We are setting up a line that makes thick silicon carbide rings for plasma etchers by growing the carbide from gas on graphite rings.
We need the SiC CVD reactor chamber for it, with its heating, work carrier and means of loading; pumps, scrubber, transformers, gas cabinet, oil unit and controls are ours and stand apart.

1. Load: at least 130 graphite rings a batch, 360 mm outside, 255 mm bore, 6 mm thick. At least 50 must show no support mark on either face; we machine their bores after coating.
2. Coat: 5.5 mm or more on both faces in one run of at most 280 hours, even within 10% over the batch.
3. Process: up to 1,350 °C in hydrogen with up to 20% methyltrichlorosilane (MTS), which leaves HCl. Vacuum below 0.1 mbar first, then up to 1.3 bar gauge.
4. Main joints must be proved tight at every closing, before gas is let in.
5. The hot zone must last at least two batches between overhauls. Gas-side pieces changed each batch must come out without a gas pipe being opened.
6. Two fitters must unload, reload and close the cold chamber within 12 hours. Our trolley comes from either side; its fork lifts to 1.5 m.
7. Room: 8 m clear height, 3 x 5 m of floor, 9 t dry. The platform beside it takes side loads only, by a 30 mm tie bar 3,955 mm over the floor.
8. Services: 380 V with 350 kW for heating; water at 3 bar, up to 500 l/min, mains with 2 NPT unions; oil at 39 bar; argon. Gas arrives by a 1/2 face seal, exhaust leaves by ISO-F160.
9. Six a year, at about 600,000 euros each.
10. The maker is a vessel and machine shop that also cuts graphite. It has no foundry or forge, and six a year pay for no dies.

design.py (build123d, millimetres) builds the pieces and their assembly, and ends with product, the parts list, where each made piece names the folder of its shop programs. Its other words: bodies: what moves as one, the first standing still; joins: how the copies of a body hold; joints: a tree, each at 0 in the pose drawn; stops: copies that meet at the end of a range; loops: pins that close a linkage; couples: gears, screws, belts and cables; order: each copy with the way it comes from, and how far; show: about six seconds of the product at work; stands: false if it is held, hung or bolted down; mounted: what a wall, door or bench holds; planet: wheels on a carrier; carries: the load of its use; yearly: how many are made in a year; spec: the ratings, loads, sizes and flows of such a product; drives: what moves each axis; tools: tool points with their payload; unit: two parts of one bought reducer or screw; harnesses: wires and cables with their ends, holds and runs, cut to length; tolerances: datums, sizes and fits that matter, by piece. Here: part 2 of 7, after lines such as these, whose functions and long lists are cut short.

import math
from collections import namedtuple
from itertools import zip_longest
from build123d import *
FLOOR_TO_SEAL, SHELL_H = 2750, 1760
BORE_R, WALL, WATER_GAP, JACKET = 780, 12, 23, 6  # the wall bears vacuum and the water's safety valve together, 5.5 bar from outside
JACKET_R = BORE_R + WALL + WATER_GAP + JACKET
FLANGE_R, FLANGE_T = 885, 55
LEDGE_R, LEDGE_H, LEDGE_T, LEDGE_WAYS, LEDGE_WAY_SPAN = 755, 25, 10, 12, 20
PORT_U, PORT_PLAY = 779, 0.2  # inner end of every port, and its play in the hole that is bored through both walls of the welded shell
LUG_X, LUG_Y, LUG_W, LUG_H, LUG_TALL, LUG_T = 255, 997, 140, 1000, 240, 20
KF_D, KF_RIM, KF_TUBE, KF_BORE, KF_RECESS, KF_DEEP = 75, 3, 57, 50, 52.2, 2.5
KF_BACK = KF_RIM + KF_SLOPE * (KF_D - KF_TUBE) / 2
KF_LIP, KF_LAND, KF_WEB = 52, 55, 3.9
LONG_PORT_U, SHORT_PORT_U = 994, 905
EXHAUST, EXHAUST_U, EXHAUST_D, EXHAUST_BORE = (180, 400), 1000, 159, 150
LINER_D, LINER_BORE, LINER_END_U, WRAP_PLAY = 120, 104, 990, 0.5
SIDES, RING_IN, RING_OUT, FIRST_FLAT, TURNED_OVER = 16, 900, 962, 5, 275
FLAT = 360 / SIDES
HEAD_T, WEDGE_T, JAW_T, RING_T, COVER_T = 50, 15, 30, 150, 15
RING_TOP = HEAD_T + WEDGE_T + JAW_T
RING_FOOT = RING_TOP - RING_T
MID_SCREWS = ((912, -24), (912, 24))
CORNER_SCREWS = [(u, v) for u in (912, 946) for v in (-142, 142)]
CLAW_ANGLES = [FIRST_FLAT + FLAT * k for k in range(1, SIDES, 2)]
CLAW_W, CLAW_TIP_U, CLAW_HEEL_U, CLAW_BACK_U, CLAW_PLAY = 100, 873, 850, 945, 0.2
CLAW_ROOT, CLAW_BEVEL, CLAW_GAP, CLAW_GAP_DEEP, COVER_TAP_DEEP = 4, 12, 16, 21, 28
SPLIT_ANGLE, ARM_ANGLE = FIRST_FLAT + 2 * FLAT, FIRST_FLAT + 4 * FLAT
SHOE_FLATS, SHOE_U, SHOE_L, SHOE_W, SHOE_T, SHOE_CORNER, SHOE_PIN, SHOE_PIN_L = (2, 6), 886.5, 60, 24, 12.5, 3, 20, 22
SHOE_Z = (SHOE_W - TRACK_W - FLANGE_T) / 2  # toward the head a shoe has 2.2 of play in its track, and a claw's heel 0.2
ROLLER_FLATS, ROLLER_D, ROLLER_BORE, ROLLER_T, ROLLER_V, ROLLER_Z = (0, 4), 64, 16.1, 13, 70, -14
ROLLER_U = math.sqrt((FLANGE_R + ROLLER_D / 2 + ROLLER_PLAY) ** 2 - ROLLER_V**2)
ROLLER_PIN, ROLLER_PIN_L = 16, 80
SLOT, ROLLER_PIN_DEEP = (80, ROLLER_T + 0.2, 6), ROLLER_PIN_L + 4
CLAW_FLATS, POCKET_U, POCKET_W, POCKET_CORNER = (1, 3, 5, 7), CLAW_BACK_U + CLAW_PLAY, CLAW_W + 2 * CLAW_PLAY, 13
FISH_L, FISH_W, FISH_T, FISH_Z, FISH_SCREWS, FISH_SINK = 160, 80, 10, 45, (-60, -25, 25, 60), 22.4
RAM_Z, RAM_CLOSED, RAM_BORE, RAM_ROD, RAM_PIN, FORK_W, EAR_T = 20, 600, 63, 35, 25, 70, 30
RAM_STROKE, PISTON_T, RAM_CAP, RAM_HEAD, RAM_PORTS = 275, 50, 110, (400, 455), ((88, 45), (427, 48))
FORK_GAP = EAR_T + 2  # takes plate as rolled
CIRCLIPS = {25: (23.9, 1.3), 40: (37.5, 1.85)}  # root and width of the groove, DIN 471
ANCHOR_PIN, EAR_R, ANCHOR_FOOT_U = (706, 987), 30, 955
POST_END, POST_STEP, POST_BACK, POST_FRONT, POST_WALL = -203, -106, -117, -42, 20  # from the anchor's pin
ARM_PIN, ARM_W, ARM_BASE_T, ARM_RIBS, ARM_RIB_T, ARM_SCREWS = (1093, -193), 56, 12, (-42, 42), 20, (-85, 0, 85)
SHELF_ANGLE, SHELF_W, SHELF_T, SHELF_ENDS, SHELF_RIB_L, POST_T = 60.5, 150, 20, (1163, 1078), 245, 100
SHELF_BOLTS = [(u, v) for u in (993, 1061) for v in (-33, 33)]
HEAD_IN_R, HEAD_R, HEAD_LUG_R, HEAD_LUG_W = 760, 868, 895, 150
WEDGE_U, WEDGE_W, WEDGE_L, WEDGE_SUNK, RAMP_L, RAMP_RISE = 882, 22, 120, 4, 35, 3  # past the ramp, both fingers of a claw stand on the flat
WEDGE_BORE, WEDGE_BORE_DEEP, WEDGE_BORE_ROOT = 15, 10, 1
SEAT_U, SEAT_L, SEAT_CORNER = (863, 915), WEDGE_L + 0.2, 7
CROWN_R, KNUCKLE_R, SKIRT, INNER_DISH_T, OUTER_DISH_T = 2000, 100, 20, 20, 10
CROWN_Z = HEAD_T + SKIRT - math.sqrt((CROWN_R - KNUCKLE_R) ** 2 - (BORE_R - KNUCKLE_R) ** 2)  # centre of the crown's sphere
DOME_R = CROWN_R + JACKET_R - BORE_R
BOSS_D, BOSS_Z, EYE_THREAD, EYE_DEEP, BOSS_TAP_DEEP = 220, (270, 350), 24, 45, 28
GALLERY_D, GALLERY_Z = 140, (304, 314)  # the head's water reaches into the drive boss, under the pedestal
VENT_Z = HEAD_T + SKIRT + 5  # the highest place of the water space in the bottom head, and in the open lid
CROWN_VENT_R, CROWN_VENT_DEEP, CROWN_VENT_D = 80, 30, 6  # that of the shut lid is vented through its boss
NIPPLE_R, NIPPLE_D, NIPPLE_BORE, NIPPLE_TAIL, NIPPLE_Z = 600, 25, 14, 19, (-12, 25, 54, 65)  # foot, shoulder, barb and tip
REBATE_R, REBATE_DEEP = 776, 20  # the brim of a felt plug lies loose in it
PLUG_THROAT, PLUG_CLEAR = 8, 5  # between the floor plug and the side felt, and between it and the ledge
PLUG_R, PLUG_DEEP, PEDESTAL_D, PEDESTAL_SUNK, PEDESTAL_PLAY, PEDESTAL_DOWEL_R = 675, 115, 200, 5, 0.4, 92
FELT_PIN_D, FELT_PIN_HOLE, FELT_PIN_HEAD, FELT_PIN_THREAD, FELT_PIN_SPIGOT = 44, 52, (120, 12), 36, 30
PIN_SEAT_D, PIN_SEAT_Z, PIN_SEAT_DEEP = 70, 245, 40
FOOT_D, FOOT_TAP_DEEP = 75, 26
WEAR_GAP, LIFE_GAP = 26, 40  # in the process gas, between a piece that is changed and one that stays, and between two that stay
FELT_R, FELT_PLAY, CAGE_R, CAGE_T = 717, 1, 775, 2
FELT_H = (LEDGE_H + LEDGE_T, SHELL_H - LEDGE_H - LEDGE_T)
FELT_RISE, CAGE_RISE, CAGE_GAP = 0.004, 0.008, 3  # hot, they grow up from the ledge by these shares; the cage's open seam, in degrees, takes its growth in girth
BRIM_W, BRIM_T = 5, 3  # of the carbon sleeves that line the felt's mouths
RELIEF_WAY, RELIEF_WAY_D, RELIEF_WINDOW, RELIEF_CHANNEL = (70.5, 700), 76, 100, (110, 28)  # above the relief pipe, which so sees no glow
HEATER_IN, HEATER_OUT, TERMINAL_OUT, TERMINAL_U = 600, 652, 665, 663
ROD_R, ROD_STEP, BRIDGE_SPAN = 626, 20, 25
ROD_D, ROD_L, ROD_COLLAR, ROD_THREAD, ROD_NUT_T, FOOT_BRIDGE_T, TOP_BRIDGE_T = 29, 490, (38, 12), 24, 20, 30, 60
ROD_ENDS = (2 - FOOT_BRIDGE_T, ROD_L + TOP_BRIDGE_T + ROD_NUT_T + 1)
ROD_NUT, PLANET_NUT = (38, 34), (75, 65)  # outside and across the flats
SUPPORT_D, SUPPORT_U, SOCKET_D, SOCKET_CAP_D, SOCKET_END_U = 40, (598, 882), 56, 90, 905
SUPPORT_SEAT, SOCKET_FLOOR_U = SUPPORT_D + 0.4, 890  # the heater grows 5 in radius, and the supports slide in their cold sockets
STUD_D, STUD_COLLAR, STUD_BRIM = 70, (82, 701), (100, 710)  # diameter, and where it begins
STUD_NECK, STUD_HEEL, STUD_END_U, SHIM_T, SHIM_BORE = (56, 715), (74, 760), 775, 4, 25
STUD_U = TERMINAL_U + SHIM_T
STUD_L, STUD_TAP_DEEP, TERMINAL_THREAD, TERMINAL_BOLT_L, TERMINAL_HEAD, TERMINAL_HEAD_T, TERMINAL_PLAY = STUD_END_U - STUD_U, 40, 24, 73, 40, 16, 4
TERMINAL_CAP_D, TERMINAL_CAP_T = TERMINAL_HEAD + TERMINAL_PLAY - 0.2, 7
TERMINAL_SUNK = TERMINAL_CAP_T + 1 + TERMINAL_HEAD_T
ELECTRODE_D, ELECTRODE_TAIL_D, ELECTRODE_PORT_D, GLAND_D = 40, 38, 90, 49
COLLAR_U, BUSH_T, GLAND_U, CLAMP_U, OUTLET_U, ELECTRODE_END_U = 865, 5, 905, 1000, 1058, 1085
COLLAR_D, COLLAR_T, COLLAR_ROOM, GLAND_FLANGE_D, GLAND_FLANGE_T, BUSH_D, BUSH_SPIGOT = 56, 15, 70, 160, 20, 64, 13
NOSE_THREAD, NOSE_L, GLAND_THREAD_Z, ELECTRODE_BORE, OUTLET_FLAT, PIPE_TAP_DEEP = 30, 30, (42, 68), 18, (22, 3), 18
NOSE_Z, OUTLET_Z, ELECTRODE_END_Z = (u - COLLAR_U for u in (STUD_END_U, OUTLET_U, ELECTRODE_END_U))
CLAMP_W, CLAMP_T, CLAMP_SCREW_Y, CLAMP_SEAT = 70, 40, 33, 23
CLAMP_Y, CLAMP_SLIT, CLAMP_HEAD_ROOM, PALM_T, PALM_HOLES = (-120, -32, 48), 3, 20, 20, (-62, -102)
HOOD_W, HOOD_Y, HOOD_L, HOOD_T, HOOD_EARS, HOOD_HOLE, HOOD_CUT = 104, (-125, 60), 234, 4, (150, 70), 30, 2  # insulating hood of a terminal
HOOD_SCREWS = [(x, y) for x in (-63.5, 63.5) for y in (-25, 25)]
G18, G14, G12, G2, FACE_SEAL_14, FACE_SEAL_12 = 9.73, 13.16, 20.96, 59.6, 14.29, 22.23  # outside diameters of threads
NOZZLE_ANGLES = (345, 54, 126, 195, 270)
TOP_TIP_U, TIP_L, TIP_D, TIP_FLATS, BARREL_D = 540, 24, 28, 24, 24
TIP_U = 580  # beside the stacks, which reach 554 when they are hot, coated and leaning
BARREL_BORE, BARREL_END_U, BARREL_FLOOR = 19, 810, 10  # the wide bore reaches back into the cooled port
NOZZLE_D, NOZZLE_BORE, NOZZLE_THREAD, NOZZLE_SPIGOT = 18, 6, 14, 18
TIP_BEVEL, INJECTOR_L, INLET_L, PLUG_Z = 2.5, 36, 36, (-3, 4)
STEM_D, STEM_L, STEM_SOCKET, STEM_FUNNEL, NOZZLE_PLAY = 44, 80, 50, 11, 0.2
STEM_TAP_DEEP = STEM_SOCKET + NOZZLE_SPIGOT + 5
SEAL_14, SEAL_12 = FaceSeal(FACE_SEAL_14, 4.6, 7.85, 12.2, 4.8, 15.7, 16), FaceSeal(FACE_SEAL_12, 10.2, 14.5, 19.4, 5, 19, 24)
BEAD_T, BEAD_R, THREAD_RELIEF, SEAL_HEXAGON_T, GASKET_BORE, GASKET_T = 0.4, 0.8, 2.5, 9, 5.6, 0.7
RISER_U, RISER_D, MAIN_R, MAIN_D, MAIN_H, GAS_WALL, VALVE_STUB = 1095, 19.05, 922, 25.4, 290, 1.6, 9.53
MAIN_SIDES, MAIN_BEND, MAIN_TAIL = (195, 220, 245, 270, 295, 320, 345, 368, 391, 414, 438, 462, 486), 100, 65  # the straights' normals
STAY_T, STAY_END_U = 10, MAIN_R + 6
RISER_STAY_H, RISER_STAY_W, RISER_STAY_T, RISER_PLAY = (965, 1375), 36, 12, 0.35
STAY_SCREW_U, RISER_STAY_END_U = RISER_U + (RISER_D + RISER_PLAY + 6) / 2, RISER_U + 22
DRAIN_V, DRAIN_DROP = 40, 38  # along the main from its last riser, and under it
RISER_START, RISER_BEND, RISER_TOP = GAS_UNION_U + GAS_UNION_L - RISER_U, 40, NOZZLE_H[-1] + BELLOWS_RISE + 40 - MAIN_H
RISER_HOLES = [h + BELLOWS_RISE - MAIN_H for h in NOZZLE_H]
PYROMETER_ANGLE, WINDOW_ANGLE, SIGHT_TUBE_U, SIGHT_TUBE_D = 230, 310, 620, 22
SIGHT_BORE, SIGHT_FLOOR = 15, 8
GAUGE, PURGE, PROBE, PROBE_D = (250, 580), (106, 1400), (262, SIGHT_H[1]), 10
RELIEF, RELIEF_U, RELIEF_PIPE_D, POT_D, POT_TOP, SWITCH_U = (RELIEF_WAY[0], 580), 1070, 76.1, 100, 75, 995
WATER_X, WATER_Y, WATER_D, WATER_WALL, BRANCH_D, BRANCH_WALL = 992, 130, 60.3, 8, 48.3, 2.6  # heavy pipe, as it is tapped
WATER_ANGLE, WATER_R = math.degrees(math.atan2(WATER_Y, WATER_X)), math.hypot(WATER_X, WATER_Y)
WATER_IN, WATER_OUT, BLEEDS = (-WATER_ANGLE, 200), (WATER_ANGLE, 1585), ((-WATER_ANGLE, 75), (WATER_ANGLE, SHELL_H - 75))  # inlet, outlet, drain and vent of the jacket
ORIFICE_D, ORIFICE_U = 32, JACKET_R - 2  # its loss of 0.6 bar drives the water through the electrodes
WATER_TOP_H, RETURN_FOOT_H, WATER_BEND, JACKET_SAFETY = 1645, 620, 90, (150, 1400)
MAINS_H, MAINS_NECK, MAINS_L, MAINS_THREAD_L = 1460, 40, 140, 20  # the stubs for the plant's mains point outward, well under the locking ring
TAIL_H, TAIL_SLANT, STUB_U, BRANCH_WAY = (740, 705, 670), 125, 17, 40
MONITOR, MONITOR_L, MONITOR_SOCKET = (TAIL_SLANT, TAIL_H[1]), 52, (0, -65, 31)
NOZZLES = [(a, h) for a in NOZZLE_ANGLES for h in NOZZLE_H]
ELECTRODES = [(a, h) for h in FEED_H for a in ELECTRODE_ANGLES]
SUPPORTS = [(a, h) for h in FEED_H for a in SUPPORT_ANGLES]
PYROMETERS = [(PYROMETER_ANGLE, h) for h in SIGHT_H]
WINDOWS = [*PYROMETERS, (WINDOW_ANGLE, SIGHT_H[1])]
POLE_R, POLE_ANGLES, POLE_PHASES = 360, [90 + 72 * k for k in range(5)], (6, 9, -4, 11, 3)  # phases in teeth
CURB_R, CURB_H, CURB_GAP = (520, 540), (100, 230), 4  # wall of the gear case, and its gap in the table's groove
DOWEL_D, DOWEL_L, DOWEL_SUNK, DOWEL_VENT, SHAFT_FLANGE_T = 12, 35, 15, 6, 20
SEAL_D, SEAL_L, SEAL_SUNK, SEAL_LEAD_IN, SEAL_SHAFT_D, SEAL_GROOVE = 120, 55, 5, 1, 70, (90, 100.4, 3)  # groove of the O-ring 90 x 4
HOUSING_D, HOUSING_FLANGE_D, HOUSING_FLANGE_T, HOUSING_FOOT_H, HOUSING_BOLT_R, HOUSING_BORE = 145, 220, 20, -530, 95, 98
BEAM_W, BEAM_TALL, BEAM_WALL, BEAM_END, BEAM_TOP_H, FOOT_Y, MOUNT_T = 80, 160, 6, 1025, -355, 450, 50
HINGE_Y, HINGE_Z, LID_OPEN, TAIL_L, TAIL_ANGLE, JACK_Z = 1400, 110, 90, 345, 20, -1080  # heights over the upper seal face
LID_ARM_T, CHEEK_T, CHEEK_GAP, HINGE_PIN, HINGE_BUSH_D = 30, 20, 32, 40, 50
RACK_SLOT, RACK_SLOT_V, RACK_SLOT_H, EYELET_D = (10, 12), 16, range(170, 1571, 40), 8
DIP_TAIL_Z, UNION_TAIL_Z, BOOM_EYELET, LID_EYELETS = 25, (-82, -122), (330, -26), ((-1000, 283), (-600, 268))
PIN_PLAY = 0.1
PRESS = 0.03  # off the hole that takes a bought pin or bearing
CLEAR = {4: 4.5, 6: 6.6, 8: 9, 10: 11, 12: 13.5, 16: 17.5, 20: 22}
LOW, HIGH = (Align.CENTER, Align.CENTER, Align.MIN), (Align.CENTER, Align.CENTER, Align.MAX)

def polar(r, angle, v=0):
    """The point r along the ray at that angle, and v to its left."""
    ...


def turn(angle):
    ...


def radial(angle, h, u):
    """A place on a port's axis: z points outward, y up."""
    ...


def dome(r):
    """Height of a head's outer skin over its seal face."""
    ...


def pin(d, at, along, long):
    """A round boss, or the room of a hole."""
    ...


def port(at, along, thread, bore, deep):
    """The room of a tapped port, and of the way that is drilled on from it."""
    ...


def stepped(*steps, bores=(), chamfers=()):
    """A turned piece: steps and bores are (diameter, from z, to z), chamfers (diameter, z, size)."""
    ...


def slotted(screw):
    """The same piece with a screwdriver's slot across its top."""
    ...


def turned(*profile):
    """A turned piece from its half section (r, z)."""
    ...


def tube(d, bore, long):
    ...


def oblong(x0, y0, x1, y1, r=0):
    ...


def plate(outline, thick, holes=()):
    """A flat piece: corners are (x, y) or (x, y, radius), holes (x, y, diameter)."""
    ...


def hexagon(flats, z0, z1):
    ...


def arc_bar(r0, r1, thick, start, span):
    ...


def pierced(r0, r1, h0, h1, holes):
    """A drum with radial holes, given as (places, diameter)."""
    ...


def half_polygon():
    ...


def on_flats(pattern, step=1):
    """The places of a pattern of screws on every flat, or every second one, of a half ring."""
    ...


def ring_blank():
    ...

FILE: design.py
# Thread, mouth, way in and depth of each tapped hole in a half ring
RING_TAPS = [(12, (x, y, RING_TOP), (0, 0, -1), COVER_TAP_DEEP) for x, y in on_flats(CORNER_SCREWS) + on_flats(MID_SCREWS, 2)]
RING_TAPS += [(10, (side * RING_OUT, v, FISH_Z), (-side, 0, 0), 22) for side in (-1, 1) for v in FISH_SCREWS if v > 0]
RING_TAPS += [(16, (*polar(RING_OUT, ARM_ANGLE - SPLIT_ANGLE, v), RAM_Z), (*polar(-1, ARM_ANGLE - SPLIT_ANGLE), 0), 36) for v in ARM_SCREWS]
SHOE_SEATS = [(SHOE_PIN, (*polar(SHOE_U, k * FLAT), SHOE_Z), (*polar(1, k * FLAT), 0), SHOE_PIN_L + 4) for k in SHOE_FLATS]
COVER_SCREWS = on_flats(CORNER_SCREWS) + on_flats(MID_SCREWS)
LOWER_COVER_SCREWS = on_flats(CORNER_SCREWS[2:]) + [polar(u, k * FLAT, v) for k in CLAW_FLATS for u, v in MID_SCREWS]


def make_ring_half():
    with BuildPart() as ring:
        with BuildSketch(Plane.XY.offset(RING_FOOT)):
            add(ring_blank())
            with Locations(*[turn(k * FLAT) * Pos(POCKET_U, 0) for k in CLAW_FLATS]):
                RectangleRounded(80, POCKET_W, POCKET_CORNER, align=(Align.MAX, Align.CENTER), mode=Mode.SUBTRACT)  # claw pockets
        extrude(amount=RING_T)
        with BuildSketch(*[Plane(radial(k * FLAT, ROLLER_Z + ROLLER_T / 2, RING_OUT)) for k in ROLLER_FLATS]):  # roller slots
            with Locations((ROLLER_V, 0)):
                RectangleRounded(*SLOT)
        extrude(amount=RING_IN - RING_OUT, mode=Mode.SUBTRACT)
        add([pin(ROLLER_PIN - PRESS, (*polar(ROLLER_U, k * FLAT, ROLLER_V), RING_FOOT), (0, 0, 1), ROLLER_PIN_DEEP) for k in ROLLER_FLATS], mode=Mode.SUBTRACT)
        add([pin(*tap) for tap in RING_TAPS + SHOE_SEATS], mode=Mode.SUBTRACT)
    return ring.part


def ring_cover(screws):
    with BuildPart() as cover:
        with BuildSketch():
            add(half_polygon())
            with Locations(*screws):
                Circle(CLEAR[12] / 2, mode=Mode.SUBTRACT)
        extrude(amount=COVER_T)
    return cover.part


def make_ring_cover():
    return ring_cover(COVER_SCREWS)


def make_lower_ring_cover():
    return ring_cover(LOWER_COVER_SCREWS)


def make_claw():
    """A C round flange and wedge: each of the eight carries 37 kN of the head's thrust, and the ring floats with them. Fingers and heel are greased."""
    heel = -FLANGE_T - CLAW_PLAY
    tip, toe, back = CLAW_TIP_U - RING_IN, CLAW_HEEL_U - RING_IN, CLAW_BACK_U - RING_IN
    with BuildPart() as claw:
        with BuildSketch(Plane.XZ):
            Polygon((toe, heel - JAW_T), (back, heel - JAW_T), (back, RING_TOP), (tip, RING_TOP), (tip, RING_TOP - JAW_T), (0, RING_TOP - JAW_T), (0, heel), (toe, heel), align=None)
        extrude(amount=CLAW_W / 2, both=True)
        chamfer(claw.edges().filter_by(Axis.Z).group_by(Axis.X)[-1], CLAW_BEVEL)
        fillet(claw.edges().filter_by(Axis.Y).filter_by_position(Axis.X, -0.1, 0.1), CLAW_ROOT)
        with BuildSketch(Plane((tip, 0, RING_TOP))):  # between the fingers the wedge is greased
            SlotOverall(2 * CLAW_GAP_DEEP, CLAW_GAP)
        extrude(amount=-JAW_T, mode=Mode.SUBTRACT)
        add([pin(12, (u - RING_IN, v, RING_TOP), (0, 0, -1), COVER_TAP_DEEP) for u, v in MID_SCREWS], mode=Mode.SUBTRACT)
    return claw.part


def slide_shoe_blank():
    tight = SHOE_PIN + 0.05
    return stepped((SHOE_L + 5, -SHOE_T, 0), (tight, 0, SHOE_PIN_L), chamfers=[(tight, SHOE_PIN_L, 1)])


def make_slide_shoe():
    """Greased. Four carry the open upper ring, at 2 MPa, and lift off when it clamps; the lower ring hangs on the heels of its claws."""
    with BuildPart() as shoe:
        add(slide_shoe_blank())
        with BuildSketch():
            RectangleRounded(SHOE_L, SHOE_W, SHOE_CORNER)
        extrude(amount=SHOE_L, both=True, mode=Mode.INTERSECT)
    return shoe.part


def make_guide_roller():
    return stepped((ROLLER_D, 0, ROLLER_T), bores=[(ROLLER_BORE, 0, ROLLER_T)], chamfers=[(d, z, 0.5) for d in (ROLLER_D, ROLLER_BORE) for z in (0, ROLLER_T)])


def make_fishplate():
    with BuildPart() as strap:
        Box(FISH_L, FISH_W, FISH_T, align=LOW)
        with Locations(*[(v, 0, FISH_T) for v in FISH_SCREWS]):
            CounterSinkHole(CLEAR[10] / 2, FISH_SINK / 2, counter_sink_angle=90)
    return strap.part


def make_arm_base():
    return plate(oblong(-110, -55, 110, 55, 5), ARM_BASE_T, [(v, 0, CLEAR[16]) for v in ARM_SCREWS])


def make_arm_rib():
    slot, end, half = ARM_PIN[0] - ARM_W / 2 - RING_OUT - ARM_BASE_T, ARM_PIN[0] + 15 - RING_OUT - ARM_BASE_T, EAR_T / 2
    return plate([(0, -48), (end, -35), (end, -half), (slot, -half), (slot, half), (end, half), (end, 35), (0, 48)], ARM_RIB_T, [(slot, side * half, 10) for side in (-1, 1)])


def make_arm_bar():
    half = ARM_W / 2
    return plate([(-half, -half, half - 1), (half, -half, half - 1), (half, 60 - ARM_PIN[1]), (-half, 60 - ARM_PIN[1])], EAR_T, [(0, 0, RAM_PIN)])


def from_anchor(u, v):
    x, y = polar(u, SHELF_ANGLE, v)
    return x - ANCHOR_PIN[0], y - ANCHOR_PIN[1]


def make_anchor_foot():
    half = SHELF_W / 2
    outline = [from_anchor(ANCHOR_FOOT_U, half), from_anchor(ANCHOR_FOOT_U, -half), (-128, POST_BACK), (EAR_R, POST_BACK), (EAR_R, -40), (-70, -40), (-115, -12), from_anchor(SHELF_ENDS[1], half)]
    return plate(outline, SHELF_T, [(*from_anchor(u, v), 16) for u, v in SHELF_BOLTS])


def make_anchor_post():
    x, y = POST_END + POST_WALL, POST_BACK + POST_WALL
    return plate([(POST_END, POST_BACK), (EAR_R, POST_BACK), (EAR_R, POST_FRONT), (POST_STEP, POST_FRONT), (POST_STEP, y, 8), (x, y, 8), (x, -POST_WALL), (POST_END, -POST_WALL)], POST_T)


def make_anchor_ear():
    back = POST_BACK + POST_WALL
    outline = [(POST_STEP, back), (EAR_R, back), (EAR_R, EAR_R, EAR_R - 1), (-EAR_R, EAR_R, EAR_R - 1), (-EAR_R, POST_FRONT, 8), (POST_STEP, POST_FRONT)]
    return plate(outline, EAR_T, [(0, 0, RAM_PIN)])


def headed_pin(d, grip):
    """Its head lies on z = 0; a circlip (DIN 471) closes the grip."""
    (root, wide), shank, groove, tip = CIRCLIPS[d], d - PIN_PLAY, -grip - PIN_PLAY, -grip - 8
    return stepped((d + 7, 0, 5), (shank, groove, 0), (root, tip, 0), (shank, tip, groove - wide), chamfers=[(shank, tip, 1.5), (d + 7, 5, 1)])


def make_lock_pin():
    return headed_pin(RAM_PIN, FORK_W)


def make_lock_cylinder_cap():
    with BuildPart() as cap:
        with BuildSketch():
            Circle(35)
            Polygon((-5, -34.6), (65, -45), (65, 45), (-5, 34.6), align=None)
            Circle(RAM_PIN / 2, mode=Mode.SUBTRACT)
        extrude(amount=FORK_W / 2, both=True)
        Box(100, 120, FORK_GAP, mode=Mode.SUBTRACT)
        with Locations((RAM_CAP, 0, 0)):
            Box(45, 90, 90, align=(Align.MAX, Align.CENTER, Align.CENTER))
        add([pin(G14, (RAM_PORTS[0][0], 6, 0), (0, -1, 0), 60), pin(10, (RAM_PORTS[0][0], 0, 0), (1, 0, 0), 30)], mode=Mode.SUBTRACT)
    return cap.part


def make_lock_cylinder_barrel():
    with BuildPart() as barrel:
        add(pin(78, (RAM_CAP, 0, 0), (1, 0, 0), RAM_HEAD[1] + 23 - RAM_CAP))
        with BuildSketch(Plane.YZ.offset(RAM_HEAD[0])):
            RectangleRounded(96, 96, 8)
        extrude(amount=RAM_HEAD[1] - RAM_HEAD[0])
        add([pin(RAM_BORE, (RAM_CAP, 0, 0), (1, 0, 0), RAM_STROKE + PISTON_T), pin(RAM_ROD + 0.1, (RAM_CAP, 0, 0), (1, 0, 0), 400), pin(G14, (RAM_PORTS[1][0], 0, 0), (0, -1, 0), 60)], mode=Mode.SUBTRACT)
    return barrel.part


def piston_rod(bore, rod, tail, eye, pin_d, wide, slot, throat):
    """Piston, rod and fork; the fork's pin lies on the z axis, the piston's back at x = -tail."""
    with BuildPart() as piece:
        Cylinder(eye / 2, wide)
        Box(throat + 25, eye, wide, align=(Align.MAX, Align.CENTER, Align.CENTER))
        Box(2 * throat, 2 * eye, slot, mode=Mode.SUBTRACT)
        Hole(pin_d / 2)
        add([pin(rod, (-tail, 0, 0), (1, 0, 0), tail - throat - 20), pin(bore - 0.1, (-tail, 0, 0), (1, 0, 0), PISTON_T)])
    return piece.part


def make_lock_cylinder_rod():
    return piston_rod(RAM_BORE, RAM_ROD, RAM_CLOSED - RAM_CAP, ARM_W, RAM_PIN, FORK_W, FORK_GAP, 42)


# ---------------------------------------------------------------- Heads
def make_head_flange():
    with BuildPart() as flange:
        with BuildSketch() as rim:
            with PolarLocations(HEAD_R, len(CLAW_ANGLES)):
                Rectangle(80, HEAD_LUG_W)
            Circle(HEAD_LUG_R, mode=Mode.INTERSECT)
            Circle(HEAD_R)
            fillet([v for v in rim.vertices() if math.hypot(v.X, v.Y) < HEAD_R + 1], 11)
            Circle(HEAD_IN_R, mode=Mode.SUBTRACT)
        extrude(amount=HEAD_T)
        Cylinder(REBATE_R, REBATE_DEEP, align=LOW, mode=Mode.SUBTRACT)
        with BuildSketch(Plane.XY.offset(HEAD_T)):  # seats that take the drag on the wedges
            with PolarLocations(sum(SEAT_U) / 2, len(CLAW_ANGLES)):
                RectangleRounded(SEAT_U[1] - SEAT_U[0], SEAT_L, SEAT_CORNER)
        extrude(amount=-WEDGE_SUNK, mode=Mode.SUBTRACT)
        with Locations((0, 0, HEAD_T - WEDGE_SUNK)):
            with PolarLocations(WEDGE_U, len(CLAW_ANGLES)):
                Hole(4, 20)
    return flange.part


def make_wedge():
    half = WEDGE_L / 2
    with BuildPart() as wedge:
        with BuildSketch(Plane.YZ):
            Polygon((-half, -WEDGE_SUNK), (half, -WEDGE_SUNK), (half, WEDGE_T), (RAMP_L - half, WEDGE_T), (-half, WEDGE_T - RAMP_RISE), align=None)
        extrude(amount=WEDGE_W / 2, both=True)
        with Locations((0, 0, WEDGE_T)):
            CounterBoreHole(CLEAR[8] / 2, WEDGE_BORE / 2, WEDGE_BORE_DEEP)
        fillet(wedge.edges().filter_by(GeomType.CIRCLE).group_by(Axis.Z)[1].sort_by(SortBy.RADIUS)[-1], WEDGE_BORE_ROOT)
    return wedge.part


def dish(out, thick):
    """A torispherical end, that far outside the vessel's bore."""
    sweep = math.degrees(math.acos((BORE_R - KNUCKLE_R) / (CROWN_R - KNUCKLE_R)))
    with BuildPart() as end:
        with Locations((0, 0, CROWN_Z)):  # the crown
            Sphere(CROWN_R + out + thick, rotation=(0, 90, 0))
            Sphere(CROWN_R + out, rotation=(0, 90, 0), mode=Mode.SUBTRACT)
            Cone(0, 2 * CROWN_R / math.tan(math.radians(sweep)), 2 * CROWN_R, align=LOW, mode=Mode.INTERSECT)
        with BuildSketch(Plane.XZ):  # knuckle and skirt
            with BuildLine():
                inner, outer = [CenterArc((BORE_R - KNUCKLE_R, HEAD_T + SKIRT), KNUCKLE_R + off, 0, sweep) for off in (out, out + thick)]
                Polyline(inner @ 0, (BORE_R + out, HEAD_T), (BORE_R + out + thick, HEAD_T), outer @ 0)
                Line(inner @ 1, outer @ 1)
            make_face()
        revolve(axis=Axis.Z)
        Hole(BOSS_D / 2)
    return end.part


def make_inner_dish():
    """With 19 left in its crown after forming, ASME UG-33 allows it 5.5 bar from outside: vacuum, and the water at its safety valve."""
    return dish(-INNER_DISH_T / 2, INNER_DISH_T)


def make_outer_dish():
    with BuildPart() as end:
        add(dish(JACKET_R - OUTER_DISH_T - BORE_R, OUTER_DISH_T))
        add([pin(NIPPLE_D, (x, 0, 0), (0, 0, 1), BOSS_Z[1]) for x in (-NIPPLE_R, NIPPLE_R)], mode=Mode.SUBTRACT)
        add(pin(G14, (0, 0, VENT_Z), (0, -1, 0), HEAD_R), mode=Mode.SUBTRACT)
    return end.part


def make_water_nipple():
    foot, shoulder, barb, tip = NIPPLE_Z
    return stepped((NIPPLE_D, foot, shoulder), (NIPPLE_TAIL, shoulder, barb), (NIPPLE_TAIL + 1.5, barb, tip), bores=[(NIPPLE_BORE, foot, tip)], chamfers=[(NIPPLE_TAIL + 1.5, tip, 2)])


def lid_boss_blank():
    """Tapped outside for an eye bolt, and inside for the felt pin."""
    foot, seat = (z - BOSS_Z[1] for z in (BOSS_Z[0], PIN_SEAT_Z))
    return stepped((BOSS_D, foot, 0), (PIN_SEAT_D, seat, 0), bores=[(EYE_THREAD, -EYE_DEEP, 0), (FELT_PIN_THREAD, seat, seat + PIN_SEAT_DEEP)], chamfers=[(BOSS_D, 0, 2)])


CROWN_VENT = ((0, -CROWN_VENT_R, 0), (0, 0, -1), G14, CROWN_VENT_D + 2, CROWN_VENT_DEEP + 2 * CROWN_VENT_D)
CROWN_VENT_WAY = (CROWN_VENT_D, (0, -BOSS_D / 2, -CROWN_VENT_DEEP), (0, 1, 0), BOSS_D / 2 - CROWN_VENT_R)


def make_lid_boss():
    with BuildPart() as boss:
        add(lid_boss_blank())
        add([*port(*CROWN_VENT), pin(*CROWN_VENT_WAY)], mode=Mode.SUBTRACT)
    return boss.part


BOSS_T, BOSS_BORE = BOSS_Z[1] - BOSS_Z[0], SEAL_SHAFT_D + 2
GALLERY = [BOSS_Z[1] - z for z in reversed(GALLERY_Z)]


def drive_boss_blank(stock=0):
    with BuildPart() as blank:
        add(stepped((BOSS_D, -stock, BOSS_T), bores=[(BOSS_BORE - 2 * stock, -stock, BOSS_T)]))
        add(stepped((BOSS_D, *GALLERY), bores=[(GALLERY_D, *GALLERY)]), mode=Mode.SUBTRACT)
    return blank.part


def make_drive_boss():
    """Its two recesses are cut in line after welding: one centres the shaft's seal and bearings, the other the sun's pedestal."""
    floor = BOSS_T - PEDESTAL_SUNK
    with BuildPart() as boss:
        add(drive_boss_blank())
        add([stepped((SEAL_D, 0, SEAL_SUNK)), stepped((PEDESTAL_D + PEDESTAL_PLAY, floor, BOSS_T))], mode=Mode.SUBTRACT)
        chamfer(boss.edges().group_by(Axis.Z)[0].sort_by(SortBy.RADIUS)[0], SEAL_LEAD_IN)
        with BuildSketch(Plane.XY.offset(SEAL_SUNK)):
            Circle(SEAL_GROOVE[1] / 2)
            Circle(SEAL_GROOVE[0] / 2, mode=Mode.SUBTRACT)
        extrude(amount=SEAL_GROOVE[2], mode=Mode.SUBTRACT)
        with PolarLocations(HOUSING_BOLT_R, 6):
            Cylinder(6, BOSS_TAP_DEEP, align=LOW, mode=Mode.SUBTRACT)
        add(pin(DOWEL_D - PRESS, (*polar(PEDESTAL_DOWEL_R, POLE_ANGLES[0]), floor), (0, 0, -1), DOWEL_SUNK), mode=Mode.SUBTRACT)
    return boss.part


PLUG_STEPS = [(2 * REBATE_R - 4, -REBATE_DEEP, LEDGE_H - PLUG_CLEAR), (2 * PLUG_R, 0, PLUG_DEEP)]


def felt_plug():
    """z = 0 on the seal face. The trench round it is too wide for three coats to bridge; the level throat at its bottom is swept with argon, and opens as the plug is drawn."""
    return stepped(*PLUG_STEPS)


def make_floor_felt():
    with BuildPart() as felt:
        add(felt_plug())
        Cylinder(LEDGE_R - PLUG_CLEAR, FELT_H[0] - PLUG_THROAT, align=LOW)
        Hole(PEDESTAL_D / 2 + 1)
        with Locations((0, 0, CURB_H[0])):  # the curb's bed, with room to grow outward
            add(tube(2 * (CURB_R[1] + CURB_GAP), 2 * CURB_R[0] - 1, PLUG_DEEP), mode=Mode.SUBTRACT)
    return felt.part


def make_roof_felt():
    """Under the shut lid it hangs on its pin; in the open one its brim stands in the rebate, before the pin's play is used up."""
    with BuildPart() as felt:
        add(felt_plug())
        Hole(FELT_PIN_HOLE / 2)
    return felt.part


FELT_PIN_L = PLUG_DEEP + PIN_SEAT_Z
FELT_PIN_STEPS = [(FELT_PIN_THREAD, -FELT_PIN_L - FELT_PIN_SPIGOT, -FELT_PIN_L), (FELT_PIN_D, -FELT_PIN_L, 0), (FELT_PIN_HEAD[0], 0, FELT_PIN_HEAD[1])]
FELT_PIN_CHAMFERS = [(*FELT_PIN_STEPS[0][:2], 2)]


def make_felt_pin():
    """Its shoulder seats on the cooled lid boss."""
    return slotted(stepped(*FELT_PIN_STEPS, chamfers=FELT_PIN_CHAMFERS))


FOOT_R = math.hypot(LUG_X, FOOT_Y)
FOOT_L, FOOT_SLANT = -BEAM_TOP_H - MOUNT_T - dome(FOOT_R), math.degrees(math.asin(FOOT_R / DOME_R))


def make_head_foot():
    """Its top is cut to the slope of the dome."""
    with BuildPart() as foot:
        add(stepped((FOOT_D, 0, FOOT_L + 20), bores=[(12, 0, FOOT_TAP_DEEP)]))
        split(bisect_by=Plane.XY.offset(FOOT_L).rotated((0, -FOOT_SLANT, 0)), keep=Keep.BOTTOM)
    return foot.part


def make_lid_arm():
    """Drawn about the hinge, as it lies on the shut lid."""
    crown = math.sqrt(DOME_R**2 - (LUG_X - LID_ARM_T / 2) ** 2)
    tail = polar(TAIL_L, TAIL_ANGLE)
    with BuildPart() as arm:
        with BuildSketch():
            Polygon((-1750, 100), (-800, 100), (-400, 60), (-20, -67), (28, -64), (tail[0] + 18, tail[1] - 41), (tail[0] + 6, tail[1] + 44), (-750, 300), (-1400, 290), (-1750, 230), align=None)
            Circle(70)
            with Locations(tail):
                Circle(45)
                Circle(HINGE_PIN / 2, mode=Mode.SUBTRACT)
            with Locations((-HINGE_Y, CROWN_Z - HINGE_Z)):
                Circle(crown, mode=Mode.SUBTRACT)
            Circle(HINGE_BUSH_D / 2, mode=Mode.SUBTRACT)
            with Locations(*LID_EYELETS):
                Circle(EYELET_D / 2, mode=Mode.SUBTRACT)
        extrude(amount=LID_ARM_T)
    return arm.part


# ---------------------------------------------------------------- Hot zone
# Places and throat of each hole in the side felt, then width and depth of its mouth. Argon from the cold gap behind the felt flows in by them, so that
# no SiC grows in a throat, and the supports stay bare and insulating there; a mouth is too wide for three batches to close it.
NOZZLE_MOUTHS, SUPPORT_MOUTHS = (NOZZLES, BARREL_D + 7, BARREL_D + 2 * WEAR_GAP, 24), (SUPPORTS, 54, SUPPORT_D + 2 * LIFE_GAP, 30)
FELT_HOLES = [NOZZLE_MOUTHS, SUPPORT_MOUTHS, (ELECTRODES, 84, STUD_BRIM[0] + 2 * LIFE_GAP, 38), ([PROBE], 16, PROBE_D + 2 * LIFE_GAP, 24), ([EXHAUST], LINER_D + 4, LINER_D + 2 * LIFE_GAP, 24)]


def rise(h, share):
    return round(share * (h - FELT_H[0]))


def eased(places, d, share):
    """Holes round what the cold wall holds: each is wider by its rise, and lies half of that lower."""
    return [([(a, h - rise(h, share) / 2)], d + rise(h, share)) for a, h in places]


SIGHTS = [(a, h - rise(h, FELT_RISE)) for a, h in WINDOWS]  # hot, they are in line with their windows
CAGE_HOLES = [hole for places, d, *_ in [*FELT_HOLES, (WINDOWS, SIGHT_TUBE_D)] for hole in eased(places, d + 12, CAGE_RISE)]
CAGE_HOLES += [([RELIEF, RELIEF_WAY, GAUGE, PURGE], RELIEF_WINDOW)]


def make_cage():
    with BuildPart() as cage:
        add(pierced(CAGE_R, CAGE_R + CAGE_T, *FELT_H, CAGE_HOLES))
        add(arc_bar(FELT_R, BORE_R, SHELL_H, -CAGE_GAP, CAGE_GAP), mode=Mode.SUBTRACT)
    return cage.part


def make_side_felt():
    outside, (wide, deep) = CAGE_R - FELT_PLAY, RELIEF_CHANNEL
    rounds = lambda holes, u0, u1: [pin(d, (*polar(u0, a), h), (*polar(1, a), 0), u1 - u0) for places, d in holes for a, h in places]
    with BuildPart() as felt:
        add(pierced(FELT_R, outside, *FELT_H, [([RELIEF_WAY], RELIEF_WAY_D)]))
        add(rounds([(SIGHTS[:len(PYROMETERS)], SIGHT_TUBE_D + 4 * BRIM_W)], FELT_R - BRIM_T, FELT_R + BRIM_T))
        add(rounds([(SIGHTS, SIGHT_TUBE_D + 0.2)], FELT_R - 10, BORE_R), mode=Mode.SUBTRACT)
        for places, _, mouth, _ in (NOZZLE_MOUTHS, SUPPORT_MOUTHS):
            add(rounds(eased(places, mouth + 2 * BRIM_W, FELT_RISE), FELT_R - BRIM_T, FELT_R + BRIM_T))
        for places, throat, mouth, long in FELT_HOLES:
            for d, end in ((mouth, FELT_R + long), (throat, BORE_R)):
                add(rounds(eased(places, d, FELT_RISE), FELT_R - 10, end), mode=Mode.SUBTRACT)
        with BuildSketch(Plane(radial(RELIEF[0], (RELIEF[1] + RELIEF_WAY[1]) / 2, outside - deep))):  # channel to the relief pipe
            SlotCenterToCenter(RELIEF_WAY[1] - RELIEF[1], wide, rotation=90)
        extrude(amount=2 * deep, mode=Mode.SUBTRACT)
    return felt.part


def bridge(outer, thick, hole):
    with BuildPart() as piece:
        add(arc_bar(HEATER_IN, outer, thick, -BRIDGE_SPAN / 2, BRIDGE_SPAN))
        add([pin(hole, (*polar(ROD_R, side * ROD_STEP / 2), 0), (0, 0, 1), thick) for side in (-1, 1)], mode=Mode.SUBTRACT)
    return piece.part


def make_foot_bridge():
    return bridge(HEATER_OUT, FOOT_BRIDGE_T, ROD_THREAD)


def make_top_bridge():
    with BuildPart() as piece:
        add(bridge(HEATER_OUT, TOP_BRIDGE_T, ROD_THREAD + 0.5))
        add(pin(SUPPORT_SEAT, (HEATER_IN - 10, 0, TOP_BRIDGE_T / 2), (1, 0, 0), 80), mode=Mode.SUBTRACT)
    return piece.part


def make_terminal_bridge():
    with BuildPart() as piece:
        add(bridge(TERMINAL_OUT, TOP_BRIDGE_T, ROD_THREAD + 0.5))
        with Locations((TERMINAL_U + 5, 0, 0)):
            Box(10, 200, TOP_BRIDGE_T, align=LOW, mode=Mode.SUBTRACT)  # contact face
        add([pin(d, (HEATER_IN - 10, 0, TOP_BRIDGE_T / 2), (1, 0, 0), long) for d, long in ((TERMINAL_THREAD + TERMINAL_PLAY, 80), (TERMINAL_HEAD + TERMINAL_PLAY, TERMINAL_SUNK + 10))], mode=Mode.SUBTRACT)
    return piece.part


ROD_STEPS = [(ROD_THREAD, ROD_ENDS[0], 0), (ROD_COLLAR[0], 0, ROD_COLLAR[1]), (ROD_D, ROD_COLLAR[1], ROD_L - ROD_COLLAR[1]), (ROD_COLLAR[0], ROD_L - ROD_COLLAR[1], ROD_L), (ROD_THREAD, ROD_L, ROD_ENDS[1])]


def make_heater_rod():
    """The rods bow as the heater grows against its three terminals; collars and threads bear those 10 N m at 12 MPa."""
    return stepped(*ROD_STEPS)


def round_nut(d, flats, thread, thick):
    with BuildPart() as nut:
        add(tube(d, thread, thick))
        Box(d, flats, thick, align=LOW, mode=Mode.INTERSECT)
    return nut.part


def make_heater_nut():
    return round_nut(*ROD_NUT, ROD_THREAD, ROD_NUT_T)


def make_terminal_bolt():
    return slotted(stepped((TERMINAL_THREAD, -TERMINAL_BOLT_L, 0), (TERMINAL_HEAD, 0, TERMINAL_HEAD_T), chamfers=[(TERMINAL_THREAD, -TERMINAL_BOLT_L, 2)]))


def make_terminal_cap():
    """It keeps the coat off the bolt's head and slot; a core drill takes it out, with what has grown on it."""
    return stepped((TERMINAL_CAP_D, 0, TERMINAL_CAP_T))


def make_heater_support():
    long = SUPPORT_U[1] - SUPPORT_U[0]
    return stepped((SUPPORT_D, 0, long), chamfers=[(SUPPORT_D, long, 1.5)])


def make_terminal_shim():
    """The heater is lowered clear of its studs; then each shim is faced to the gap that is left, and slipped in."""
    return tube(STUD_D, SHIM_BORE, SHIM_T)


def make_electrode_stud():
    """It touches no felt; its brim shades the gap round its neck."""
    (collar, z0), (brim, z1), (neck, z2), (heel, z3) = ((d, u - STUD_U) for d, u in (STUD_COLLAR, STUD_BRIM, STUD_NECK, STUD_HEEL))
    return stepped((STUD_D, 0, z0), (collar, z0, z1), (brim, z1, z2), (neck, z2, z3), (heel, z3, STUD_L),
                   bores=[(TERMINAL_THREAD, 0, STUD_TAP_DEEP), (NOSE_THREAD, STUD_L - STUD_TAP_DEEP, STUD_L)], chamfers=[(heel, STUD_L, 1)])


ELECTRODE_STEPS = [(NOSE_THREAD, NOSE_Z - NOSE_L, NOSE_Z - 4), (NOSE_THREAD - 3, NOSE_Z - 4, NOSE_Z), (ELECTRODE_D, NOSE_Z, -COLLAR_T), (COLLAR_D, -COLLAR_T, 0),
                   (ELECTRODE_D, 0, GLAND_THREAD_Z[1]), (ELECTRODE_TAIL_D, GLAND_THREAD_Z[1], ELECTRODE_END_Z)]
ELECTRODE_CHAMFERS = [(NOSE_THREAD, NOSE_Z - NOSE_L, 1.5), (ELECTRODE_D, GLAND_THREAD_Z[1], 0.8), (ELECTRODE_TAIL_D, ELECTRODE_END_Z, 1.5)]
ELECTRODE_FLOOR_Z = NOSE_Z - NOSE_L + 12


def make_electrode():
    """z = 0 at the face of its collar. Water goes in by a dip tube and comes back round it."""
    end = ELECTRODE_END_Z
    with BuildPart() as rod:
        add(stepped(*ELECTRODE_STEPS, bores=[(ELECTRODE_BORE, ELECTRODE_FLOOR_Z, end), (G12, end - PIPE_TAP_DEEP, end)], chamfers=ELECTRODE_CHAMFERS))
        with Locations(*[(0, side * ELECTRODE_TAIL_D / 2, OUTLET_Z) for side in (-1, 1)]):  # seats of the hose tail and the vent plug
            Box(ELECTRODE_TAIL_D, 2 * OUTLET_FLAT[1], OUTLET_FLAT[0], mode=Mode.SUBTRACT)
        add(pin(G14, (0, -ELECTRODE_D / 2, OUTLET_Z), (0, 1, 0), ELECTRODE_D), mode=Mode.SUBTRACT)
    return rod.part


def make_electrode_bush():
    spigot = GLAND_D - 0.1
    return stepped((BUSH_D, 0, BUSH_T), (spigot, -BUSH_SPIGOT, 0), bores=[(ELECTRODE_D + 0.1, -BUSH_SPIGOT, BUSH_T)], chamfers=[(spigot, -BUSH_SPIGOT, 0.5)])

def clamp_blank():
    half, palm, (tip, neck, top) = CLAMP_W / 2, PALM_T / 2, CLAMP_Y
    side = [(palm, tip, 2), (palm, neck, 11), (half, neck, 3), (half, top, 3)]
    return plate(side + [(-x, y, r) for x, y, r in reversed(side)], CLAMP_T, [(0, 0, ELECTRODE_TAIL_D)])


def make_cable_clamp():
    """A slit block; its palm takes the lug of a cooled cable by two M12."""
    half, top = CLAMP_W / 2, CLAMP_Y[-1]
    with BuildPart() as clamp:
        add(clamp_blank())
        Box(CLAMP_SLIT, top, CLAMP_T, align=(Align.CENTER, Align.MIN, Align.MIN), mode=Mode.SUBTRACT)
        add([pin(d, (x, CLAMP_SCREW_Y, CLAMP_T / 2), (1, 0, 0), CLAMP_W) for d, x in ((12, -half), (CLEAR[12], 0), (CLAMP_HEAD_ROOM, CLAMP_SEAT))], mode=Mode.SUBTRACT)
        add([pin(CLEAR[12], (-half, y, CLAMP_T / 2), (1, 0, 0), CLAMP_W) for y in PALM_HOLES], mode=Mode.SUBTRACT)
    return clamp.part


def make_terminal_hood():
    """Cemented together from flame-retardant sheet; z = 0 on the gland's face. Cable and hoses come in from below."""
    foot, top = HOOD_Y
    corner = (Align.CENTER, Align.MIN, Align.MIN)
    with BuildPart() as hood:
        Box(*HOOD_EARS, HOOD_T, align=LOW)
        with Locations((0, foot, 0)):
            Box(HOOD_W, top - foot, HOOD_L, align=corner)
            Box(HOOD_W - 2 * HOOD_T, top - foot - HOOD_T, HOOD_L - HOOD_T, align=corner, mode=Mode.SUBTRACT)
        add([pin(CLEAR[6], (x, y, 0), (0, 0, 1), HOOD_T) for x, y in HOOD_SCREWS], mode=Mode.SUBTRACT)
    return hood.part


def hood_half(side):
    """The hood of a lower terminal is sawn in two, to close round the hose that leaves at its top."""
    with BuildPart() as half:
        add(make_terminal_hood())
        add(pin(HOOD_HOLE, (0, 0, OUTLET_U - GLAND_U), (0, 1, 0), 2 * HOOD_Y[1]), mode=Mode.SUBTRACT)
        split(bisect_by=Plane.YZ.offset(side * HOOD_CUT / 2), keep=Keep.TOP if side > 0 else Keep.BOTTOM)
    return half.part


def make_right_hood_half():
    return hood_half(1)


def make_left_hood_half():
    return hood_half(-1)


def make_sight_tube():
    long = CAGE_R - SIGHT_TUBE_U
    return stepped((SIGHT_TUBE_D, 0, long), bores=[(SIGHT_BORE, SIGHT_FLOOR, long)])


def make_exhaust_liner():
    return tube(LINER_D, LINER_BORE, LINER_END_U - FELT_R)


def make_exhaust_felt():
    return tube(EXHAUST_BORE - WRAP_PLAY, LINER_D + WRAP_PLAY, LINER_END_U - PORT_U)


# ---------------------------------------------------------------- Gas and water
def face_seal(seal, z, start):
    """A male face seal with its round bead's tip at z, on a stem as wide as its hexagon."""
    neck = z - seal.shank_l
    with BuildPart() as end:
        add(stepped((seal.thread, neck + THREAD_RELIEF, z - seal.nose_l), (seal.nose, start, z - BEAD_T), chamfers=[(seal.thread, z - seal.nose_l, 0.7)]))
        add([hexagon(seal.flats, neck - SEAL_HEXAGON_T, neck), stepped((1.2 * seal.flats, start, neck - SEAL_HEXAGON_T))])
        with Locations((0, 0, z - BEAD_R)):
            Torus(seal.bead / 2, BEAD_R)
        Hole(seal.bore / 2)
    return end.part


def make_injector():
    """A KF50 cap with its own centring lip; z = 0 on the port's face. Outside: face seal 1/4 male. Inside, funnel and socket lead the nozzle to its thread, and take its bending."""
    with BuildPart() as cap:
        add(turned((0, KF_WEB), (KF_D / 2, KF_WEB), (KF_D / 2, KF_WEB + KF_RIM), (KF_TUBE / 2, KF_WEB + KF_BACK), (0, KF_WEB + KF_BACK)))
        add(stepped((STEM_D, -STEM_L, 0), (KF_LIP, -2, 0), (KF_LAND, 0, KF_WEB), bores=[(NOZZLE_D, -STEM_L, STEM_SOCKET - STEM_L)], chamfers=[(STEM_D, -STEM_L, 1), (NOZZLE_D, -STEM_L, STEM_FUNNEL)]))
        add(face_seal(SEAL_14, INJECTOR_L, KF_WEB))
        add([pin(d, (0, 0, -STEM_L), (0, 0, 1), deep) for d, deep in ((NOZZLE_THREAD, STEM_TAP_DEEP), (SEAL_14.bore, STEM_L + INJECTOR_L))], mode=Mode.SUBTRACT)
    return cap.part


NOZZLE_SEAT_U = LONG_PORT_U - STEM_L + STEM_SOCKET


def nozzle_sizes(tip):
    """Steps, chamfers and depth of the wide bore of a nozzle whose tip, at z = 0, stands so far from the vessel's axis."""
    barrel, seat = BARREL_END_U - tip, NOZZLE_SEAT_U - tip
    steps = [(TIP_D, 0, TIP_L), (BARREL_D, TIP_L, barrel), (NOZZLE_D - NOZZLE_PLAY, barrel, seat), (NOZZLE_THREAD, seat, seat + NOZZLE_SPIGOT)]
    return steps, [(TIP_D, 0, TIP_BEVEL), *[(d, end, 1) for d, _, end in steps[1:]]], barrel - BARREL_FLOOR


def nozzle(tip):
    """A wear part: a batch leaves 6.6 of its hot bore open. It is changed from inside, by a fitter who stands on the empty table, and no gas joint is opened."""
    steps, chamfers, deep = nozzle_sizes(tip)
    with BuildPart() as piece:
        add(stepped(*steps, bores=[(BARREL_BORE, 0, deep)], chamfers=chamfers))
        Hole(NOZZLE_BORE / 2)
        with Locations((0, 0, deep)):  # the drill's point
            Cone(BARREL_BORE / 2, 0, 0.3 * BARREL_BORE, align=LOW, mode=Mode.SUBTRACT)
        with GridLocations(0, TIP_FLATS + TIP_D, 1, 2):  # spanner flats
            Box(TIP_D, TIP_D, TIP_L, align=LOW, mode=Mode.SUBTRACT)
    return piece.part


def make_nozzle():
    return nozzle(TIP_U)


def make_top_nozzle():
    return nozzle(TOP_TIP_U)


def riser_run(d, bore):
    """x = 0 on the upright leg, z = 0 on the leg that enters the main."""
    with BuildPart() as run:
        with BuildLine(Plane.XZ):
            FilletPolyline((RISER_START, 0), (0, 0), (0, RISER_TOP), radius=RISER_BEND)
        with BuildSketch(Plane.YZ.offset(RISER_START)):
            Circle(d / 2)
            Circle(bore / 2, mode=Mode.SUBTRACT)
        sweep()
    return run.part


def make_gas_riser():
    with BuildPart() as riser:
        add(riser_run(RISER_D, RISER_D - 2 * GAS_WALL))
        add([pin(VALVE_STUB, (0, 0, z), (-1, 0, 0), RISER_D) for z in RISER_HOLES], mode=Mode.SUBTRACT)
    return riser.part


def main_run(d, bore):
    corners = [polar(MAIN_R, a, MAIN_R * math.tan(math.radians(b - a) / 2)) for a, b in zip(MAIN_SIDES, MAIN_SIDES[1:])]
    start, end = polar(MAIN_R, MAIN_SIDES[0], -MAIN_TAIL), polar(MAIN_R, MAIN_SIDES[-1], MAIN_TAIL)
    with BuildPart() as run:
        with BuildLine():
            FilletPolyline(start, *corners, end, radius=MAIN_BEND)
        with BuildSketch(Plane((*start, 0), x_dir=(0, 0, 1), z_dir=(*polar(0, MAIN_SIDES[0], 1), 0))):
            Circle(d / 2)
            Circle(bore / 2, mode=Mode.SUBTRACT)
        sweep()
    return run.part


DRAIN = (*polar(MAIN_R, MAIN_SIDES[-1], DRAIN_V), 0)


def main_branches():
    """The room of the five unions and of the drain."""
    return [pin(RISER_D, (*polar(MAIN_R, a), 0), (*polar(1, a), 0), MAIN_D) for a in NOZZLE_ANGLES] + [pin(VALVE_STUB, DRAIN, (0, 0, -1), MAIN_D)]


def make_gas_main():
    with BuildPart() as main:
        add(main_run(MAIN_D, MAIN_D - 2 * GAS_WALL))
        add(main_branches(), mode=Mode.SUBTRACT)
    return main.part


def make_pipe_stay():
    """One carries the main at the foot of each riser."""
    return plate([(JACKET_R, -110), (STAY_END_U, -26), (STAY_END_U, -3), (JACKET_R, -3)], STAY_T, [(MAIN_R, 0, MAIN_D + 0.02)])


# Size, mouth and way in of the two holes for the screw of a riser stay
STAY_HOLES = [(d, (STAY_SCREW_U, side * RISER_STAY_W / 2, RISER_STAY_T / 2), (0, -side, 0)) for d, side in ((6, 1), (CLEAR[6], -1))]


def make_riser_stay():
    """A fork, closed by a screw that is tightened on its near prong: it holds the riser on all sides, and lets it grow upward."""
    with BuildPart() as stay:
        with BuildSketch():
            Rectangle(RISER_STAY_END_U, RISER_STAY_W, align=(Align.MIN, Align.CENTER))
            Circle(JACKET_R, mode=Mode.SUBTRACT)
            with Locations((RISER_STAY_END_U, 0)):
                SlotCenterToCenter(2 * (RISER_STAY_END_U - RISER_U), RISER_D + RISER_PLAY, mode=Mode.SUBTRACT)
        extrude(amount=RISER_STAY_T)
        add([pin(*hole, RISER_STAY_W / 2) for hole in STAY_HOLES], mode=Mode.SUBTRACT)
    return stay.part


def weld_plug(d, wall):
    spigot, (tip, top) = d - 2 * wall - 0.2, PLUG_Z
    return stepped((d, 0, top), (spigot, tip, 0), chamfers=[(spigot, tip, 0.5), (d, top, 0.5)])


def make_riser_plug():
    return weld_plug(RISER_D, GAS_WALL)


def make_main_plug():
    return weld_plug(MAIN_D, GAS_WALL)


def make_gas_inlet():
    with BuildPart() as inlet:
        add([weld_plug(MAIN_D, GAS_WALL), face_seal(SEAL_12, INLET_L, PLUG_Z[1] - 1)])  # face seal 1/2 male
        Hole(SEAL_12.bore / 2)
    return inlet.part


def make_water_branch():
    return tube(BRANCH_D, BRANCH_D - 2 * BRANCH_WALL, WATER_R - STUB_U - (JACKET_R - JACKET - 2))


# Thread, angle and height of the risers' ports
SUPPLY_TAPS = [(G14, -TAIL_SLANT, h) for h in TAIL_H]
RETURN_TAPS = [(G12, *MONITOR), (G12, *JACKET_SAFETY), (G14, *WATER_OUT)]
SUPPLY_START, SUPPLY_WAY = (*polar(ORIFICE_U - WATER_R, WATER_IN[0]), WATER_IN[1]), (*polar(1, WATER_IN[0]), 0)


def branch_seat(angle, h):
    """The room of a branch in a water riser: its seat, and the way on into the bore."""
    return [pin(d, (*polar(u, angle), h), (*polar(1, angle), 0), WATER_D) for d, u in ((BRANCH_D, STUB_U), (BRANCH_WAY, 0))]


def make_supply_riser():
    with BuildPart() as riser:
        with BuildLine():
            FilletPolyline(SUPPLY_START, (0, 0, WATER_IN[1]), (0, 0, WATER_TOP_H), radius=WATER_BEND)
        with BuildSketch(Plane(SUPPLY_START, x_dir=(0, 0, 1), z_dir=SUPPLY_WAY)):
            Circle(WATER_D / 2)
            Circle(WATER_D / 2 - WATER_WALL, mode=Mode.SUBTRACT)
        sweep()
        add(branch_seat(0, MAINS_H), mode=Mode.SUBTRACT)
        add([pin(d, (0, 0, h), (*polar(1, a), 0), WATER_D) for d, a, h in SUPPLY_TAPS], mode=Mode.SUBTRACT)
    return riser.part


def make_return_riser():
    with BuildPart() as riser:
        add(stepped((WATER_D, RETURN_FOOT_H, WATER_TOP_H), bores=[(WATER_D - 2 * WATER_WALL, RETURN_FOOT_H, WATER_TOP_H)]))
        add(branch_seat(0, MAINS_H) + branch_seat(WATER_OUT[0] + 180, WATER_OUT[1]), mode=Mode.SUBTRACT)
        add([pin(d, (0, 0, h), (*polar(1, a), 0), WATER_D) for d, a, h in RETURN_TAPS], mode=Mode.SUBTRACT)
    return riser.part


def make_mains_stub():
    """z = 0 on the riser's axis. Its end is threaded 2 NPT, for the union of the plant's main."""
    return stepped((BRANCH_D - PORT_PLAY, STUB_U, MAINS_NECK), (WATER_D, MAINS_NECK, MAINS_L), bores=[(BRANCH_WAY, STUB_U, MAINS_L)], chamfers=[(WATER_D, MAINS_NECK, 4), (WATER_D, MAINS_L, 1.5)])


def make_water_cap():
    return weld_plug(WATER_D, WATER_WALL)
